We deliver cooked and chilled meals to schools and offices, and the empty insulated boxes fill the van on the way back. I'd like a folding insulated box. One person should be able to put it up and fold it bare-handed, with nothing loose to lose. It has to hold at least 35 litres, weigh no more than 1.2 kg and fold to 120 mm high or less. Open or folded, it slides into our van racks, whose bays are 620 mm wide, 420 mm deep and 290 mm high. A standard GN 1/1 cold plate, 530 x 325 mm, must lie flat on the floor.

Two people will carry it with up to 35 kg inside, one at each end. In the kitchen we stack full boxes three high. Food goes in at up to 85 °C, and cold plates come out of the freezer at -20 °C. With 15 kg of chilled food packed at 4 °C and no cold plate, I don't want the food to warm by more than 5 °C in two hours in a 25 °C van. Each long side needs a place for a 130 x 35 mm delivery label.

We'll need about 50,000 boxes a year. The maker is a bead-foam moulder. They trim flash by hand, but have no gluing, coating or machining, so whatever comes out of the mould has to go together as it is.

The designer's answer:

## What the brief fixes

- **Footprint.** With 7 to 10 mm a side to slide into a 620 x 420 mm bay, the box can be about 600 x 405 mm.
- **Carrying.** 35 kg of food and a box of about 1 kg weigh some 350 N. I size for 400 N, or 200 N at each end.
- **Stacking.** Two full boxes put about 700 N on the lowest lid.
- **Heat.** The mean wall area is about 0.88 m² and the foam conducts about 0.04 W/mK. At 25 mm the leak is 0.04 x 0.88 / 0.025 = 1.4 W/K. Over two hours at 21 K that is 213 kJ, which warms 15 kg of food (3.5 kJ/kgK) by 4.1 K. At 20 mm it would be 5.1 K, so the panels are about 25 mm thick.

## Getting four thick layers under 120 mm

The box is a tray, two end walls, two long walls and a lid in two leaves. The end walls fold in first, the long walls lie over them and the leaves go on top. The layers add up as floor at 27 mm, 5 mm of space, end wall 22.5, play 0.5, long wall 25 and leaf 25, which makes 105 mm.

| Option, at about 600 x 405 mm | Result |
|---|---|
| Rigid nesting tub, loose lid | 35 L needs 178 mm of depth, so one empty box is about 228 mm high, and the lid gets lost |
| Long walls fold first, hinged at the floor | Each can be only half the 355 mm inside width, so 555 x 355 x 177 mm = 34.9 L: too small |
| One-piece lid on one wall | Its 405 mm can't hang from an edge 232 mm above the ground |
| **End walls first, long walls hinged above them, two leaves** | 555 x 355 x 205 mm = 40.4 L, less the hinge seats |

Folded end to end, the end walls take 2 x 215 mm with their tongues, and their axes are 545 mm apart, so they don't overlap.

Each long wall's axis lies in its inner face, 55 mm above the ground. Folded, the wall clears the end walls by 0.5 mm. Raised, its outer face is flush with the tray and its foot stands on the rim at 73 mm. Stacked weight therefore goes into the rim and not into the pins.

## A lid that turns 270 degrees

An open leaf hangs against the wall's outer face. Shut, it lies on the wall's top edge. A single axis that serves both positions, and doesn't stand above the lid, lies at the wall's outer face or beyond it. With a 14 mm pin and 5 mm of foam round it, the box would be at least 405 + 2 x 12 = 429 mm wide, too much for the rack.

So each leaf hangs on two hinge blocks, which are links with two axes 25 mm apart. A block turns 90 degrees on the wall, and the leaf turns 180 degrees on the block. Everything stays inside the panels' thickness.

## Hanging 40 kg from foam pins

The hands pull on the end walls. The load runs from the floor to the hinge pins, then through the long walls and corner lugs to the grips.

Each end wall has two pins and each long wall four, twelve in all, or 33 N each if shared evenly. A long wall's outer pin is 22 mm thick and loaded about 11.5 mm from its root: 33 x 11.5 / 1,045 mm³ = 0.36 MPa. At 55 g/L the foam tears at about 0.73 MPa. Without the middle knuckle there would be eight pins at 50 N and 0.55 MPa, with little left for uneven sharing.

The tray's sockets open toward the inside of the box, while the load pulls the tray down. A roof hooked 8 mm past each long-wall pin's axis takes that pull. The mouths are 2 mm a side narrower than these pins, so the walls stay in.

## Corners that lock when lifted

Each end wall has two lugs a side, which enter pockets in the long walls' flanges. The pocket mouths pinch the lugs by about 1 mm on the way in. The lugs' tops rise outward by 7 degrees, so lifting draws the end wall home against the flanges' lips. Hooks on the lugs tie the long walls together.

The lid has four press joints. Tongues on the end walls are 104 mm long and their slots 102 mm. The tongues stand 0.5 mm nearer the middle than the slots, which draws the leaves' free edges together.

## Material and moulds

Expanded polypropylene (EPP) at 55 g/L serves from about -40 to +110 °C. Expanded polystyrene softens near the food's 85 °C and is too brittle for snaps. The box takes about 20.6 L of foam. At 45 g/L it would have too little margin when carried, and at 60 g/L it would weigh 1.24 kg and miss the limit.

All pieces are steam-chest moulded in aluminium tools, which suit 50,000 boxes a year. Both long walls share one shape, as do the end walls, leaves and blocks, so eleven pieces need five tools.

| Piece | A year | Material | Process, and what it asks |
|---|---|---|---|
| Tray | 50,000 | EPP, 55 g/L | Drawn vertically; side cores for the label panels, collapsing core for the sockets; 1° draft on the rims |
| Long wall | 100,000 | EPP, 55 g/L | Moulded flat; flutes and flanges along the draw; warm flanges spring off the hook grooves |
| End wall | 100,000 | EPP, 55 g/L | Moulded flat; the grip's undercut ledge is stripped warm |
| Lid leaf | 100,000 | EPP, 55 g/L | Parted at mid thickness; drafted slots, flat places for fill guns, warning signs 1.5 mm proud in the tool |
| Hinge block | 200,000 | EPP, 55 g/L | Many cavities; side cores for the end sockets; 5 mm of foam round them |

No parts are bought. Metal hinge rods would need long cored or drilled bores, and moulded pins need neither.

## Order of assembly

1. Anneal, cool and gauge the mouldings, since shrinkage sets the snaps.
2. Lower each end wall flat into the tray and push it outward until its pins snap in.
3. Snap two hinge blocks into each long wall.
4. Press each long wall into its seats from inside, half raised, and lay it down.
5. Slide a leaf onto each pair of blocks.
6. Erect, shut and fold once as a test.

## Check against the brief

- **Rack bay:** met. 600 x 406 mm over the folded leaves, 257 mm high when erected and shut, in a bay of 620 x 420 x 290 mm.
- **Folded height, 120 mm:** met, 105 mm.
- **35 litres:** met, about 39.8 L after the hinge seats.
- **1.2 kg:** to be weighed on first shots. 20.6 L at the 55 g/L that carrying asks for make 1.13 kg.
- **Cold plate:** met at nominal size. The clear floor is 533 x 328 mm, 1.5 mm a side. Shrinkage can use up some of that, so its scatter must be worked out before the moulds are cut, and the fit tested on first shots.
- **Label:** met. A flat panel of 152 x 44 mm on each long side takes the 130 x 35 mm label.
- **Nothing loose, bare hands:** no loose parts, and one person can raise the walls in turn. I estimate about 22 to 35 N to release an end wall; the pull that frees the lid's tongues is still to be worked out. Shrinkage can shift this, so it is to be tested and the moulds tuned on first shots.
- **No gluing, coating or machining:** met. All eleven mouldings snap or press together.
- **-20 to 85 °C:** to be tested. The material serves over this range, but hot foam is weaker, so carrying and stacking must also be tested with food at 85 °C.
- **5 °C in two hours:** to be tested. The estimate is 4.1 K, without air leaks at the hinges or thin places such as 11.75 mm under the end walls' hinge troughs and 8 mm behind the grips. The end walls are also only 22.5 mm thick, the floor 24 mm, and the flutes cut 2.5 mm into the walls, so the leak must be summed over the real sections.
- **35 kg carried:** not yet met. The floor sags too far and must first be made stiffer, as listed below; then carrying is to be tested. At 45 g/L I estimate a margin of about 1.5 on 40 kg at the sharpest corners, which would leave little for jolts, and less with hot food. The foam is therefore 55 g/L. Strength grows roughly with density, so the margin is about 1.5 x 55 / 45 = 1.8, and jolts and hot food are to be reckoned in and tested.
- **Three high:** to be tested. 700 N on the long walls' flat edges, about 2 x 284 x 12.5 mm, gives 0.10 MPa; the foam starts to crush near 0.24 MPa. That holds only for weight that reaches the edges. Food on the floor above also presses on the middle of the leaves, which will sag. Their bending stress under the 700 N must be worked out before release.

One weak spot I don't accept unmarked: the lid is no seat. A person on its middle would cause an estimated 1 MPa, and the foam would tear. So two signs, 90 mm across and 1.5 mm deep, are moulded into the top of each leaf: one forbids standing, the other sitting. They need no words, and stand upright for a reader at either long side.

Weak spots that stay open:

- The floor sags by an estimated 38 mm at 40 kg, and the joints under the end walls open above about 12 kg. Both are reckoned at 45 g/L; the stiffer foam at 55 g/L eases them but doesn't cure them. The tray's floor and low ends must be made stiffer.
- The box isn't watertight, because the hinge notches cut the rims. The buyer must say whether spills matter.
- Until the end walls are up, the long walls stand only by their weight and lean at a push. I'll ask the buyer if that will do.
- The long walls pass each other closely and may rub. Their gap has to be checked against shrinkage.

design.py (build123d, millimetres) builds the pieces and their assembly, and ends with product, the parts list, where each made piece names the folder of its shop programs. Its other words: bodies: what moves as one, the first standing still; joints: a tree, each at 0 in the pose drawn; stops: copies that meet at the end of a range; order: each copy with the way it comes from, and how far; show: about six seconds of the product at work; carries: the load of its use; yearly: how many are made in a year; spec: the ratings, loads, sizes and flows of such a product.

FILE: design.py
"""Folding insulated box, 40 litres: eleven snap-fitted mouldings of expanded polypropylene, drawn folded."""

from math import hypot, radians, tan

from build123d import *


# Box
LENGTH, WIDTH = 600, 405
THICK = 25  # long walls, leaves and hinge blocks
END_THICK = 22.5
CORNER = 28
ROUND, EDGE, TIP = 3, 2, 1.5  # radii of pockets, of outer edges and knuckles, and of lead-ins
DRAFT = 1
SLOPE = 20  # flanks of recesses, flutes, feet and label panels
PLAY, ROOM, GAP = 0.5, 1, 1.5  # a side: in a hinge, across the box and along it, where the mouldings' shrinkage scatters most
HALF = THICK / 2
GN_L, GN_W = 530, 325  # the floor stays clear for a GN 1/1 cold plate (EN 631)
BAY = GN_W / 2 + GAP  # half the floor's width between the seats

# Tray
FOOT, FLOOR = 3, 27  # heights of the underside and of the floor
SILL, RIM = 31, 73  # heights of the low ends and of the long rims
BASE_EDGE = 4
NOTCH_X, NOTCH_W, NOTCH_Z, NOTCH_R = 227, 62, 39, 10
SEAT_X = 166  # inner end of a hinge seat
LABEL_W, LABEL_H, LABEL_Z, LABEL_R, LABEL_DEPTH = 152, 44, 38.5, 5, 2

# Hinges of the long walls: each axis lies in its wall's inner face
WALL_Y, WALL_Z = WIDTH / 2 - THICK, 55
WALL_FOOT, WALL_TOP = RIM - WALL_Z, WALL_Y - PLAY  # edges of a long wall, from its axis
FLANGE, FLANGE_DRAFT = WALL_Z - SILL, 3  # the draft lets the flanges swing past each other
SEAT_R, TAB = hypot(WALL_Y - BAY, WALL_FOOT), WALL_Z - NOTCH_Z - PLAY  # crown of a seat and end of a knuckle, from the axis
PIVOT_D, PIVOT_L = 22, 20  # the pin of each knuckle in a notch; it points to the middle, where the loaded tray hangs
BAR_D, ROOF, SNAP = 23, 8, 2  # a knuckle's bar, a roof's reach past the axis, and a mouth's squeeze a side
MID_W, MID_X = 42, 49  # width of a middle knuckle's blind notch, and the ends of its seats, which the end walls' lugs pass on their way in
MID_D, MID_L, MID_HEEL = 20, 12, 50  # diameter and length of its pins, and its gusset's reach from the axis

# Hinges of the end walls: each axis lies in the floor, and each wall stands or lies BOSS off it
END_X, BOSS = LENGTH / 2 - END_THICK, 5
STUB_X = END_X - BOSS
END_FOOT, END_TOP = SILL - FLOOR, WALL_Z + WALL_TOP - FLOOR  # edges of an end wall, from its axis
STUB_D, STUB_L, STUB_MOUTH, STUB_FLAT = 24, 19, 16.5, STUB_X - GN_L / 2 - GAP
ROLL_L, HEEL = 44, 36  # a pin's knuckle and its gusset
ROLL_Y = BAY - ROOM - ROLL_L / 2
POST = STUB_X - NOTCH_X - NOTCH_W / 2  # length of the snap mouth, from the axis to the notch

# Corner joint: two lugs a side, dovetailed under the shoulders of a flange and hooked behind its lip
STEP = 8.5  # thickness of an end wall's stepped edge
LIP_X, ROOT_X, ROOT = END_X + STEP, STUB_X - EDGE, WALL_Y - BAY - PLAY  # inner faces of a flange, and depth of its thick root
LUG_TOPS, LUG_L, LUG_W = (146, 189), 26, 32
LOCK, LEAD, PRELOAD = 7, 25, 0.1  # slopes of a lug's top and of its lead-in, and its squeeze when home
LUG_ROOM = 1  # under a lug when home: less than its top rises, so the pocket's mouth pinches it on the way in and out
HOOK_W, HOOK_H, HOOK_FLANK = 10, 5, 15

# Outer faces of the walls
FLUTE_W, FLUTE_DEPTH, FLUTE_PITCH, FLUTE_MARGIN = 15, 2.5, 22, 18
WALL_FLUTES, END_FLUTES = 24, 13
GRIP_W, GRIP_H, GRIP_TOP, GRIP_R = 115, 50, 155, 11
GRIP_SKIN, GRIP_TIP, GRIP_LIP = 8, 25, 3  # foam behind the finger tips, their room, and the ledge's undercut
FINGER_W, FINGER_H, FINGER_DEPTH = 56, 18, 11

# Lid hinge
BLOCK_X, BLOCK_L = 157, 157
PIN_D, PIN_L, PIN_MOUTH = 14, 10, 11  # the mouth lets go before a pin tears
TOOTH_L, TOOTH_PITCH = 36, 64  # stop teeth of a block
LID_Y, BLOCK_Z = PLAY + HALF, WALL_Z + HALF
LEAF_Z = BLOCK_Z + THICK

# Leaf, measured from its hinge edge
LEAF_W, LEAF_CORNER = WIDTH / 2, 12  # shut, the free edges touch
SLOT_W, SLOT_L, SLOT_Y = 14, 102, 116
SLOT_DEPTH, SLOT_DRAFT = 12, 3
TONGUE_T, TONGUE_H, PINCH = SLOT_W - 2 * GAP, 10, 1  # a tongue is PINCH longer than its slot at each end
RECESS_L, RECESS_W, RECESS_Y, RECESS_DEPTH = 474, 40, 135, 5

# Marks of the steam vents, fill guns and ejectors
VENT_D, VENT_DEPTH, VENT_PITCH, VENT_COLUMNS = 8, 0.4, 22, 25
VENT_ROWS = range(20, 200, 21)
FLANGE_VENTS, VENT_ANGLES = 7, (50, 80)
GUN_D, RING_W, RING_DEPTH, EJECTOR_D = 22, 3, 0.8, 28
GUNS = [(-258, 108), (-43, 100), (258, 108)]
EJECTORS = [(x, y) for x in (-280, 0, 280) for y in (34, 184)]

# Warning signs in the lid's top. Each figure is the middle of its head, then the middle and size of each bar
SIGN_D, SIGN_LINE, SIGN_DEPTH, SIGN_X, SIGN_Y = 90, 6, 1.5, 120, 144
STANDING = (0, 24), [(0, 3, 16, 24), (-5, -18, 6, 20), (5, -18, 6, 20), (0, -28.5, 34, 5)]
SITTING = (-9, 24), [(-9, 2, 10, 26), (0, -10, 28, 8), (10, -18, 8, 24), (-8, -22.5, 20, 11)]

SIDES = (-1, 1)
HALVES = (Rot(0, 0, 0), Rot(0, 0, 180))  # front and rear; right and left for the end walls
DOWN = Rot(180, 0, 0)


def lean(height, angle=DRAFT):
    return height * tan(radians(angle))


def pad(width, depth, height, corner=0, edge=0, draft=DRAFT):
    """A drafted block that stands on z = 0."""
    with BuildPart() as part:
        with BuildSketch():
            if corner:
                RectangleRounded(width, depth, corner)
            else:
                Rectangle(width, depth)
        extrude(amount=height, taper=draft)
        if edge:
            fillet(part.faces().sort_by(Axis.Z)[-1].edges(), edge)
    return part.part


def well(width, depth, height, corner=0, edge=0, draft=DRAFT):
    """A drafted pocket whose floor, of that width and depth, lies on z = 0."""
    grow = 2 * lean(height, draft)
    return Pos(0, 0, height) * DOWN * pad(width + grow, depth + grow, height, corner, edge, draft)


def oval(length, width, height):
    """A long, low pad with round ends: a foot, or the recess that it stacks in."""
    with BuildPart() as part:
        with BuildSketch():
            SlotOverall(length, width)
        extrude(amount=height, taper=SLOPE)
        fillet(part.faces().sort_by(Axis.Z)[-1].edges(), EDGE)
    return part.part


def ban(head, bars):
    """A sign that forbids what its figure does, drawn as seen from below: a ring, and a slash that stands clear of the figure."""
    with BuildPart() as part:
        with BuildSketch():
            Circle(SIGN_D / 2)
            Circle(SIGN_D / 2 - SIGN_LINE, mode=Mode.SUBTRACT)
            with Locations(head):
                Circle(SIGN_LINE)
            for x, y, width, height in bars:
                with Locations((x, y)):
                    Rectangle(width, height)
            Rectangle(SIGN_D - 3 * SIGN_LINE, 2 * SIGN_LINE, rotation=45, mode=Mode.SUBTRACT)
            Rectangle(SIGN_D - SIGN_LINE, SIGN_LINE, rotation=45)
        extrude(amount=SIGN_DEPTH)
    return part.part


def flute(length):
    return pad(FLUTE_W, length, FLUTE_DEPTH, corner=ROUND, draft=SLOPE)


def rod(diameter, length, edge):
    """A pin or knuckle along x, with rounded ends."""
    with BuildPart() as part:
        Cylinder(diameter / 2, length, rotation=(0, 90, 0))
        fillet(part.edges().filter_by(GeomType.CIRCLE), edge)
    return part.part


def roll(length):
    """An end wall's knuckle and pin, or the tray's bead between two knuckles, along x. The flat, toward -z, faces the goods."""
    with BuildPart() as part:
        add(rod(STUB_D, length, TIP))
        split(bisect_by=Plane.XY.offset(-STUB_FLAT))
    return part.part


def socket(pin, mouth, length, edge=EDGE):
    """A snap socket along x. The outline of its mouth, toward +y, is narrower than the pin."""
    with BuildPart() as part:
        add(rod(pin + PLAY, length, edge))
        with BuildSketch(Plane.YZ):
            Polygon(*mouth)
        extrude(amount=length / 2, both=True)
    return part.part


def block_socket():
    """A hinge block's socket: it opens toward -z and flares for the way in."""
    side = [(0, PIN_MOUTH / 2), (PIN_D / 2, PIN_MOUTH / 2), (PIN_D, PIN_D / 2 + PLAY)]
    return Rot(-90, 0, 0) * socket(PIN_D, [(y, -z) for y, z in side] + side[::-1], 2 * PIN_L, ROOM)


def wall_socket(pin, length):
    """The socket for a long wall's pin, on both sides of a notch's flank. It opens toward the inside of the box, under a roof that hooks over the pin."""
    m, face = pin / 2 - SNAP, WALL_Y - BAY + PLAY
    lead_in = [(ROOF, -m), (face, -m - lean(face - ROOF, 2 * SLOPE))]
    return socket(pin, [(0, -m), *lead_in, (face, THICK), (ROOF - lean(THICK), THICK), (ROOF, m), (0, m)], 2 * (length + GAP))


def trough(length, roofed):
    """The hollow for an end wall's knuckle, with a ramp toward +y. Roofed, it is the pin's socket: the pin comes down through the notch,
    snaps in flat side down, and is too wide for the mouth once the wall stands."""
    low, r = -STUB_FLAT - PLAY, (STUB_D + PLAY) / 2
    top = [(POST, STUB_D), (POST, low + STUB_MOUTH), (0, low + STUB_MOUTH)] if roofed else [(-r - lean(STUB_D), STUB_D), (-r, 0)]
    return socket(STUB_D, [(0, low), (STUB_D, low), (POST + HEEL, 0), (POST + HEEL + lean(STUB_D), STUB_D), *top], length)


def hinge_bay():
    """The cut-out for a hinge block, about the block's axis, with two pins left standing in it."""
    width = BLOCK_L + 2 * PLAY
    with BuildPart() as part:
        add(well(width, THICK + PLAY, THICK))
        mirror(about=Plane.XY)
        with GridLocations(width, 0, 2, 1):
            add(rod(PIN_D, 2 * PIN_L, TIP), mode=Mode.SUBTRACT)
    return part.part


def knuckle(side):
    """A long wall's knuckle: a tab that fills the tray's notch when the wall stands, a bar with a gusset, and a pin."""
    with BuildPart() as part:
        with BuildSketch() as tab:
            with Locations((0, -TAB)):
                Rectangle(NOTCH_W - 2 * GAP, TAB + SEAT_R + EDGE, align=(Align.CENTER, Align.MIN))
            fillet(tab.vertices().group_by(Axis.Y)[0], NOTCH_R)
        extrude(amount=THICK, taper=DRAFT)
        with Locations((0, BAR_D / 2 - TAB + PLAY)):
            add(rod(BAR_D, NOTCH_W - 2 * GAP, EDGE))
        with BuildSketch(Plane.YZ):
            Polygon((0, 0), (0, ROOM - BAR_D / 2), (ROOF, ROOM - BAR_D / 2), (SEAT_R + EDGE, 0))
        extrude(amount=NOTCH_W / 2 - GAP, both=True)
        with Locations((-side * NOTCH_W / 2, 0)):
            add(rod(PIVOT_D, 2 * PIVOT_L, TIP))
    return part.part


def mid_knuckle():
    """A long wall's third knuckle, which carries the middle of the rim from inside: a gusseted neck on a bar whose ends are its pins."""
    neck = MID_D / 2 - PLAY
    with BuildPart() as part:
        add(rod(MID_D, MID_W + 2 * MID_L, TIP))
        with BuildSketch(Plane.YZ):
            Polygon((0, neck), (0, -neck), (SEAT_R, -neck), (MID_HEEL, 0), (MID_HEEL, neck))
        extrude(amount=MID_W / 2 - GAP, both=True)
    return part.part


def crown(length):
    """A hinge seat's top, round about the long wall's axis."""
    with BuildPart() as part:
        add(rod(2 * SEAT_R, length, EDGE))
        Box(LENGTH, 2 * (WALL_Y - BAY), RIM, mode=Mode.INTERSECT)
    return part.part


def seat_room():
    """The coves in a long wall's foot that swing over the crowns of the seats."""
    r, length = SEAT_R + PLAY, LIP_X - SEAT_X + GAP
    with BuildPart() as part:
        with GridLocations(2 * LIP_X - length, 0, 2, 1):
            Cylinder(r, length, rotation=(0, 90, 0))
            Box(length, 2 * r, THICK, align=(Align.CENTER, Align.CENTER, Align.MAX))
        with GridLocations(MID_X + MID_W / 2, 0, 2, 1):
            Cylinder(r, MID_X - MID_W / 2 + 2 * GAP, rotation=(0, 90, 0))
    return part.part


def foot_cove():
    """The cove in an end wall's foot that laps over the tray's bead."""
    return Pos(0, 0, -BOSS) * rod(STUB_D + 2 * PLAY, 2 * ROLL_Y - ROLL_L, TIP)


def lugs():
    """An end wall's two lugs at one height, with the crests of their tops on y = 0. The tops rise outward, so lifting the box draws the wall home."""
    tip, high = WALL_Y - ROOM, STEP + HOOK_H
    with BuildPart() as part:
        with BuildSketch(Plane.XZ):
            Polygon((tip - LUG_W, 0), (tip - LUG_W + BOSS, -BOSS), (tip - lean(BOSS), -BOSS), (tip, 0), (tip - lean(high), high),
                    (tip - HOOK_W + lean(HOOK_H, HOOK_FLANK), high), (tip - HOOK_W, STEP), (tip - LUG_W, STEP))
        extrude(amount=LUG_L, both=True)
        with BuildSketch(Plane.YZ):
            Polygon((-LUG_L, 0), (lean(BOSS) - LUG_L, -BOSS), (-lean(BOSS + STEP, LOCK), -BOSS), (0, STEP), (-lean(HOOK_H, LEAD), high), (lean(high) - LUG_L, high))
        extrude(amount=WIDTH, mode=Mode.INTERSECT)
        mirror(about=Plane.YZ)
    return part.part


def lug_pocket():
    """The pocket for a lug in a long wall's right flange: a sloping shoulder with a lead-in, and a groove for the hook."""
    low, neck, deep, wide = -LUG_L - LUG_ROOM, -lean(LIP_X - STUB_X, LOCK), HOOK_H + PLAY, ROOM + HOOK_W + PLAY
    with BuildPart() as part:
        with BuildSketch(Plane.XY.offset(-ROOT)):
            Polygon((STUB_X - BOSS, low), (LIP_X, low), (LIP_X, 0), (STUB_X, neck), (STUB_X - BOSS, neck + lean(BOSS, LEAD)))
        extrude(amount=ROOT, taper=DRAFT)
        with BuildSketch(Plane.XZ):
            Polygon((LIP_X - ROOM, 0), (LIP_X, -wide), (LIP_X + deep, lean(deep, HOOK_FLANK) - wide), (LIP_X + deep, 0))
        extrude(amount=-low)
    return part.part


def grip():
    """The scoop for a hand, under its ledge on y = 0. The ledge rises inward, so the fingers hook in and needn't squeeze."""
    with BuildPart() as part:
        for z, top, height in ((END_THICK, 0, GRIP_H), (GRIP_SKIN - BOSS, GRIP_LIP, GRIP_TIP)):
            with BuildSketch(Plane.XY.offset(z)), Locations((0, top - height / 2)):
                RectangleRounded(GRIP_W - top, height, GRIP_R)
        loft()
        fillet(part.faces().sort_by(Axis.Z)[0].edges(), ROUND)
    return part.part


def tray_outside():
    """The tray's drafted outer shape, widest at the top of the rims."""
    top = RIM + lean(THICK)
    with BuildPart() as part:
        with Locations(Pos(0, 0, top) * DOWN):
            add(pad(LENGTH, WIDTH, top - FOOT, CORNER, BASE_EDGE))
        fillet(part.faces().sort_by(Axis.Z)[-1].edges(), EDGE)
    return part.part


def make_tray():
    with BuildPart() as tray:
        # Floor and rims. The rims' tops slope like the walls' drafted edges, and are rounded about the wall axes.
        wrap, r = WALL_Y - WALL_FOOT, WALL_FOOT - PLAY
        with BuildSketch(Plane.YZ) as section:
            Polygon((0, 0), (WIDTH, 0), (WIDTH, RIM + lean(WIDTH - WALL_Y)), (wrap + lean(RIM - FLOOR), RIM - lean(r)), (wrap, FLOOR), (0, FLOOR))
            fillet(section.vertices().sort_by_distance((wrap, RIM))[0], r)
            mirror(about=Plane.YZ)
        extrude(amount=LENGTH, both=True)
        # Faces of the seats; at the corners the rims stay proud of them, as a rebate for the end walls
        with Locations((0, 0, FLOOR)):
            Box(2 * LIP_X, 2 * BAY, RIM, align=(Align.CENTER, Align.CENTER, Align.MIN), mode=Mode.SUBTRACT)
        # Low ends
        with Locations(*[(s * LENGTH / 2, 0, FLOOR) for s in SIDES]):
            add(pad(2 * END_THICK, WIDTH, SILL - FLOOR))
        add(tray_outside(), mode=Mode.INTERSECT)
        # The seats' crowns roof the sockets and shut the corners under the raised flanges
        length = LIP_X - GAP - SEAT_X
        with Locations((0, 0, WALL_Z)), GridLocations(2 * SEAT_X + length, 2 * WALL_Y, 2, 2):
            add(crown(length))
        with Locations((0, 0, WALL_Z)), GridLocations(MID_X + MID_W / 2, 2 * WALL_Y, 2, 2):
            add(crown(MID_X - MID_W / 2))
        # Between the seats the rims are one wall thick
        with Locations((0, 0, FLOOR)), GridLocations(SEAT_X + MID_X, 0, 2, 1):
            add(well(SEAT_X - MID_X - 2 * ROOM, 2 * WALL_Y, RIM, corner=2 * ROUND), mode=Mode.SUBTRACT)
        # Hinge notches
        with Locations(*[(s * NOTCH_X, 0, NOTCH_Z) for s in SIDES]):
            add(well(NOTCH_W, 2 * WIDTH, RIM, edge=NOTCH_R), mode=Mode.SUBTRACT)
            add(well(NOTCH_W, 2 * WALL_Y, RIM, edge=EDGE), mode=Mode.SUBTRACT)
        # Blind notches for the middle knuckles
        with Locations((0, 0, NOTCH_Z)):
            add(well(MID_W, 2 * (WALL_Y + ROOM) + MID_D, RIM, edge=EDGE), mode=Mode.SUBTRACT)
        for half in HALVES:
            end_axis = half * Pos(STUB_X, 0, FLOOR) * Rot(0, 0, 90)
            for s in SIDES:
                # Trough and socket for a long wall's knuckle
                with Locations(half * Pos(s * NOTCH_X, -WALL_Y, WALL_Z)):
                    add(rod(2 * (TAB + ROOM), NOTCH_W - PLAY, EDGE), mode=Mode.SUBTRACT)
                    add(Pos(-s * NOTCH_W / 2, 0, 0) * wall_socket(PIVOT_D, PIVOT_L), mode=Mode.SUBTRACT)
                # Socket for a middle knuckle's pin
                with Locations(half * Pos(s * MID_W / 2, -WALL_Y, WALL_Z)):
                    add(wall_socket(MID_D, MID_L), mode=Mode.SUBTRACT)
                # Trough and socket for an end wall's knuckle
                with Locations(end_axis * Pos(s * ROLL_Y, 0, 0)):
                    add(trough(ROLL_L + 2 * ROOM, roofed=False), mode=Mode.SUBTRACT)
                with Locations(end_axis * Pos(s * BAY, 0, 0)):
                    add(trough(2 * (STUB_L + ROOM), roofed=True), mode=Mode.SUBTRACT)
            # A bead stiffens the low end, and keeps the joint under the end wall covered when the loaded floor sags
            with Locations(end_axis * Rot(90 + DRAFT, 0, 0)):
                add(roll(2 * (ROLL_Y - ROOM) - ROLL_L))
            # Label panel
            with Locations(half * Pos(0, lean(RIM - LABEL_Z) + LABEL_DEPTH - WIDTH / 2, LABEL_Z) * Rot(90 + DRAFT, 0, 0)):
                add(well(LABEL_W, LABEL_H, 2 * LABEL_DEPTH, corner=LABEL_R, draft=SLOPE), mode=Mode.SUBTRACT)
            # Stacking foot
            with Locations(half * Pos(0, RECESS_Y, FOOT) * DOWN):
                add(oval(RECESS_L - 2 * EDGE, RECESS_W - 2 * EDGE, FOOT))
    return tray.part


def make_long_wall():
    """Origin on the hinge axis, inner face on z = 0, top edge toward +y."""
    with BuildPart() as wall:
        # Plan section: rounded corners and flanges. The lip of each flange stops an end wall
        with BuildSketch(Plane.XZ):
            with BuildLine():
                corner = TangentArc((LENGTH / 2 - CORNER, THICK), (LENGTH / 2 - lean(FLANGE), 0), tangent=(1, 0))
                Polyline(corner @ 1, (LENGTH / 2, -FLANGE), (LIP_X + lean(FLANGE - ROOT), -FLANGE), (LIP_X, -ROOT),
                         (ROOT_X + lean(ROOT), -ROOT), (ROOT_X, 0), (0, 0), (0, THICK), corner @ 0)
            make_face()
            mirror(about=Plane.YZ)
        extrude(amount=WIDTH, both=True)
        # Upright section: drafted edges, the top one rounded about the blocks' axis
        with BuildSketch(Plane.YZ) as section:
            Polygon((WALL_FOOT, 0), (WALL_FOOT + lean(THICK), -THICK), (WALL_TOP - lean(THICK, FLANGE_DRAFT), -THICK),
                    (WALL_TOP, 0), (WALL_TOP - lean(THICK), THICK), (WALL_FOOT + lean(THICK), THICK))
            fillet(section.vertices().sort_by_distance((WALL_TOP, THICK))[0], HALF)
        extrude(amount=LENGTH, both=True, mode=Mode.INTERSECT)
        with Locations(*[(s * BLOCK_X, WALL_TOP - HALF, HALF) for s in SIDES]):
            add(hinge_bay(), mode=Mode.SUBTRACT)
        add(seat_room(), mode=Mode.SUBTRACT)
        for s in SIDES:
            with Locations((s * NOTCH_X, 0)):
                add(knuckle(s))
        add(mid_knuckle())
        # Flutes
        length = WALL_TOP - THICK - WALL_FOOT - 2 * FLUTE_MARGIN
        with Locations(Pos(0, WALL_FOOT + FLUTE_MARGIN + length / 2, THICK) * DOWN):
            with GridLocations(FLUTE_PITCH, 0, WALL_FLUTES, 1):
                add(flute(length), mode=Mode.SUBTRACT)
        # Pockets for the lugs
        pocket = lug_pocket()
        with Locations(*[(0, FLOOR + top - WALL_Z - PRELOAD) for top in LUG_TOPS]):
            add([pocket, pocket.mirror(Plane.YZ)], mode=Mode.SUBTRACT)
        # Vent marks on the rounded corners
        for s in SIDES:
            centre = Pos(s * corner.arc_center.X, (WALL_FOOT + WALL_TOP) / 2, corner.arc_center.Y)
            with Locations(*[centre * Rot(0, s * angle, 0) * Pos(0, 0, corner.radius) for angle in VENT_ANGLES]):
                with GridLocations(0, VENT_ROWS.step, 1, FLANGE_VENTS):
                    Cylinder(VENT_D / 2, 2 * VENT_DEPTH, mode=Mode.SUBTRACT)
    return wall.part

def make_end_wall():
    """Inner face on z = 0, top edge toward +y; the pivot axis lies BOSS under the origin."""
    with BuildPart() as wall:
        # Panel between the flanges, and the stepped edge behind them
        with Locations((0, (END_TOP + END_FOOT) / 2)):
            add(pad(2 * (WALL_Y - FLANGE - ROOM), END_TOP - END_FOOT, END_THICK, edge=ROUND))
            add(pad(2 * (BAY - ROOM), END_TOP - END_FOOT, STEP))
        add(foot_cove(), mode=Mode.SUBTRACT)
        # Lugs, which snap under the flanges' shoulders, carry the long walls and tie them together
        with Locations(*[(0, top) for top in LUG_TOPS]):
            add(lugs())
        # Tongues: the slots of the leaves pinch their ends. They stand PLAY nearer the middle, and so draw the leaves together
        with GridLocations(2 * (LEAF_W - SLOT_Y - PLAY), 0, 2, 1), Locations((0, END_TOP)):
            add(pad(SLOT_L + 2 * PINCH, 2 * TONGUE_H, TONGUE_T, corner=ROUND, edge=TIP))
        # Knuckles that run on as pins, each with a gusset to the panel
        with Locations(*[(s * (ROLL_Y + (ROOM + STUB_L) / 2), 0, -BOSS) for s in SIDES]):
            add(roll(ROLL_L + ROOM + STUB_L))
        with BuildSketch(*[Plane.YZ.offset(s * (ROLL_Y + ROOM)) for s in SIDES]):
            Polygon((0, 0), (0, -BOSS - STUB_FLAT), (STUB_D / 2, -BOSS - STUB_FLAT), (HEEL, 0))
        extrude(amount=ROLL_L / 2 - ROOM, both=True)
        # Grip with a boss behind it, finger notch and flutes
        with Locations(Pos(0, GRIP_TOP - GRIP_TIP / 2, 0) * DOWN):
            add(pad(GRIP_W + 2 * THICK, GRIP_TIP + 2 * THICK, BOSS, corner=THICK, edge=ROUND, draft=2 * SLOPE))
        with Locations((0, GRIP_TOP)):
            add(grip(), mode=Mode.SUBTRACT)
        with Locations(Pos(0, END_TOP, END_THICK) * DOWN):
            add(pad(FINGER_W, 2 * FINGER_H, FINGER_DEPTH, corner=GRIP_R, edge=ROUND, draft=SLOPE), mode=Mode.SUBTRACT)
        for place in GridLocations(FLUTE_PITCH, 0, END_FLUTES, 1):
            under_grip = abs(place.position.X) < GRIP_W / 2 + FLUTE_MARGIN
            top = GRIP_TOP - GRIP_H if under_grip else END_TOP
            with Locations(place * Pos(0, (END_FOOT + top) / 2, END_THICK) * DOWN):
                add(flute(top - END_FOOT - 2 * FLUTE_MARGIN), mode=Mode.SUBTRACT)
    return wall.part

def make_hinge_block():
    """Origin on the axis of the wall's pins; the leaf's axis lies one thickness along +y."""
    with BuildPart() as block:
        with BuildSketch(Plane.YZ):
            with Locations((HALF, 0)):
                SlotCenterToCenter(THICK, THICK)
        extrude(amount=BLOCK_L / 2, both=True)
        # Stop teeth: they land on the floor of the wall's cut-out when the block stands up
        with GridLocations(TOOTH_PITCH, 0, 2, 1):
            add(pad(TOOTH_L, THICK + PLAY, HALF))
        # Snap sockets
        with Locations(*[(s * BLOCK_L / 2, y, 0) for s in SIDES for y in (0, THICK)]):
            add(block_socket(), mode=Mode.SUBTRACT)
    return block.part


def make_leaf():
    """Origin at the middle of the hinge edge, free edge toward +y, underside up."""
    with BuildPart() as leaf:
        with BuildSketch() as plan:
            with Locations((0, -PLAY)):
                Rectangle(LENGTH, LEAF_W + PLAY, align=(Align.CENTER, Align.MIN))
            fillet(plan.vertices().group_by(Axis.Y)[-1], LEAF_CORNER)
            fillet(plan.vertices().group_by(Axis.Y)[0], CORNER)
        extrude(amount=HALF, taper=DRAFT)
        fillet(leaf.faces().sort_by(Axis.Z)[-1].edges(), EDGE)
        mirror(about=Plane.XY)
        # Half-round hinge edge, with cut-outs and pins for the blocks
        with BuildSketch(Plane.YZ):
            Rectangle(THICK, 2 * THICK)
            with Locations((HALF, 0)):
                Circle(HALF, mode=Mode.SUBTRACT)
        extrude(amount=LENGTH, both=True, mode=Mode.SUBTRACT)
        with Locations(*[(s * BLOCK_X, HALF, 0) for s in SIDES]):
            add(hinge_bay(), mode=Mode.SUBTRACT)
        # Slots for the end walls' tongues
        with Locations(*[Pos(s * (END_X + TONGUE_T / 2), SLOT_Y, HALF) * DOWN for s in SIDES]):
            add(pad(SLOT_W, SLOT_L, SLOT_DEPTH, corner=TIP, draft=SLOT_DRAFT), mode=Mode.SUBTRACT)
        # Stacking recess of the folded box
        with Locations(Pos(0, RECESS_Y, HALF) * DOWN):
            add(oval(RECESS_L, RECESS_W, RECESS_DEPTH), mode=Mode.SUBTRACT)
        fillet([e for mouth in leaf.faces().sort_by(Axis.Z)[-1].inner_wires() for e in mouth.edges()], TIP)
        # Stacking recess of the shut box
        with Locations((0, WIDTH / 2 - RECESS_Y, -HALF)):
            add(oval(RECESS_L, RECESS_W, RECESS_DEPTH), mode=Mode.SUBTRACT)
        # Signs in the lid's top: no standing, no sitting
        for x, figure in ((-SIGN_X, STANDING), (SIGN_X, SITTING)):
            with Locations((x, SIGN_Y, -HALF)):
                add(ban(*figure), mode=Mode.SUBTRACT)
        # Fill gun rings, each with the print of its plunger, and ejector marks
        with BuildSketch(Plane.XY.offset(HALF)):
            with Locations(*GUNS):
                Circle(GUN_D / 2)
                Circle(GUN_D / 2 - RING_W, mode=Mode.SUBTRACT)
                Circle(VENT_D / 2)
        extrude(amount=-RING_DEPTH, mode=Mode.SUBTRACT)
        with Locations(*[(x, y, HALF) for x, y in EJECTORS]):
            Cylinder(EJECTOR_D / 2, 2 * VENT_DEPTH, mode=Mode.SUBTRACT)
        # Vent marks: along both ends, and wherever the underside or the floor of its recess is flat
        vents = [Pos(s * LENGTH / 2, y, 0) * Rot(0, 90, 0) for s in SIDES for y in VENT_ROWS[1:]]
        for z in (HALF, HALF - RECESS_DEPTH):
            flat = leaf.faces().filter_by_position(Axis.Z, z - PLAY, z + PLAY).sort_by(SortBy.AREA)[-1]
            border = Compound(flat.edges())
            grid = [column.position + (0, y, z) for column in GridLocations(VENT_PITCH, 0, VENT_COLUMNS, 1) for y in VENT_ROWS]
            vents += [p for p in grid if flat.is_inside(p) and border.distance_to(p) > VENT_D / 2 + PLAY]
        with Locations(*vents):
            Cylinder(VENT_D / 2, 2 * VENT_DEPTH, mode=Mode.SUBTRACT)
    return leaf.part


if __name__ == "__main__":
    tray, long_wall, end_wall, block, leaf = make_tray(), make_long_wall(), make_end_wall(), make_hinge_block(), make_leaf()
    assembly = Compound(children=[
        Location() * tray,  # Tray-1
        *[half * Pos(STUB_X, 0, FLOOR + BOSS) * Rot(0, 0, 90) * end_wall for half in HALVES],  # End wall
        *[half * Pos(0, -WALL_Y, WALL_Z) * long_wall for half in HALVES],  # Long wall
        *[half * Pos(s * BLOCK_X, -LID_Y, BLOCK_Z) * Rot(-90, 0, 180) * block for half in HALVES for s in SIDES],  # Hinge block
        *[half * Pos(0, -PLAY, LEAF_Z) * Rot(0, 0, 180) * leaf for half in HALVES],  # Lid leaf
    ])

WALLS_UP, ENDS_UP = {"front wall": 90, "rear wall": 90}, {"right end": 90, "left end": 90}
LEAF_LIFT = 2
bodies, joints, stops = {"tray": ["Tray-1"]}, [], []
order = [{"put": ["Tray-1"]}]


def hinge(name, on, copies, at, axis, swing, after, ends, holds_by):
    """A body on its hinge, with the two copies that meet at each end of its swing."""
    bodies[name] = copies
    joints.append({"name": name, "type": "hinge", "on": on, "moves": name, "at": at, "axis": axis, "range": [0, swing], "after": after, "holds_by": holds_by})
    stops.extend({"joint": name, "at": angle, "between": pair} for angle, pair in zip((0, swing), ends))


for n, side, s in ((1, "right", 1), (2, "left", -1)):
    end = f"End wall-{n}"
    # Both long walls stop and catch each end wall; one is named
    hinge(f"{side} end", "tray", [end], [s * STUB_X, 0, FLOOR], [0, s, 0], 90, WALLS_UP, ([end, "Tray-1"], [end, "Long wall-1"]), [end, "Long wall-1"])
    order.append({"put": [end], "path": [[-s * (POST + ROUND), 0, 0], [-s * STUB_D / 2, 0, STUB_FLAT], [0, 0, RIM]]})

for n, side, s in ((1, "front", -1), (2, "rear", 1)):
    wall, lid, links = f"Long wall-{n}", f"Lid leaf-{n}", [f"Hinge block-{2 * n - 1}", f"Hinge block-{2 * n}"]
    # A long wall swings freely and stands by its weight until the end walls prop and hook it
    hinge(f"{side} wall", "tray", [wall], [0, s * WALL_Y, WALL_Z], [-s, 0, 0], 90, {f"{side} leaf": LEAF_LIFT}, ([wall, "Tray-1"], [wall, "Tray-1"]), "hand")
    # The two blocks are separate links that the leaf keeps in step, and that the shut leaf holds upright; their teeth land 2 degrees further on
    hinge(f"{side} blocks", f"{side} wall", links, [0, s * LID_Y, BLOCK_Z], [s, 0, 0], 90, WALLS_UP, ([lid, wall], [links[0], wall]), "hand")
    # A leaf meets its blocks 2 degrees below 0, and shuts on the tongues of both end walls; one of each is named
    hinge(f"{side} leaf", f"{side} blocks", [lid], [0, s * LID_Y, LEAF_Z], [s, 0, 0], 180, {**WALLS_UP, **ENDS_UP, f"{side} blocks": 90},
          ([lid, links[0]], [lid, "End wall-1"]), [lid, "End wall-1"])
    mouth = [[0, -s * (ROOF + ROUND), 0], [0, -s * ROOF, ROOF]]
    order += [
        {"group": side, "steps": [{"put": [wall]}, {"put": links, "from": [0, -s, 0], "travel": 2 * THICK}]},
        {"put": [f"@{side}"], "turn": {"at": [0, s * WALL_Y, WALL_Z], "axis": [-s, 0, 0], "angle": 45}, "path": [*mouth, [0, 0, RIM]]},
    ]
order += [{"put": [f"Lid leaf-{n}"], "path": [[0, s * 2 * THICK, 0], [0, 0, THICK]]} for n, s in zip((1, 2), SIDES)]

product = {
    "name": "Folding insulated box, 40 L",
    "yearly": 50000,
    "pieces": {name: {"folder": name.lower().replace(" ", "_"), "material": "foam", "finish": "#b0b0b5 plastic"}
               for name in ("Tray", "End wall", "Long wall", "Hinge block", "Lid leaf")},
    "bodies": bodies,
    "joints": joints,
    "stops": stops,
    "order": order,
    "show": [
        {"move": {"front leaf": LEAF_LIFT, "rear leaf": LEAF_LIFT}, "seconds": 0.2},
        {"move": WALLS_UP, "seconds": 1.5},
        {"move": ENDS_UP, "seconds": 1.3},
        {"move": {"front blocks": 90, "rear blocks": 90}, "seconds": 1},
        {"move": {"front leaf": 180, "rear leaf": 180}, "seconds": 2},
    ],
    "carries": [{"on": ["Lid leaf-1", "Lid leaf-2"], "newtons": 800}],
    "spec": {
        "size": [LENGTH, WIDTH, LEAF_Z + HALF],
        "grams": 1130,
        "loads": [{"on": f"End wall-{n}", "newtons": 200, "way": [-s, 0, 0], "at": [s * (STUB_X - GRIP_TOP), 0, FLOOR + BOSS + END_THICK / 2]}
                  for n, s in ((1, 1), (2, -1))],
    },
}
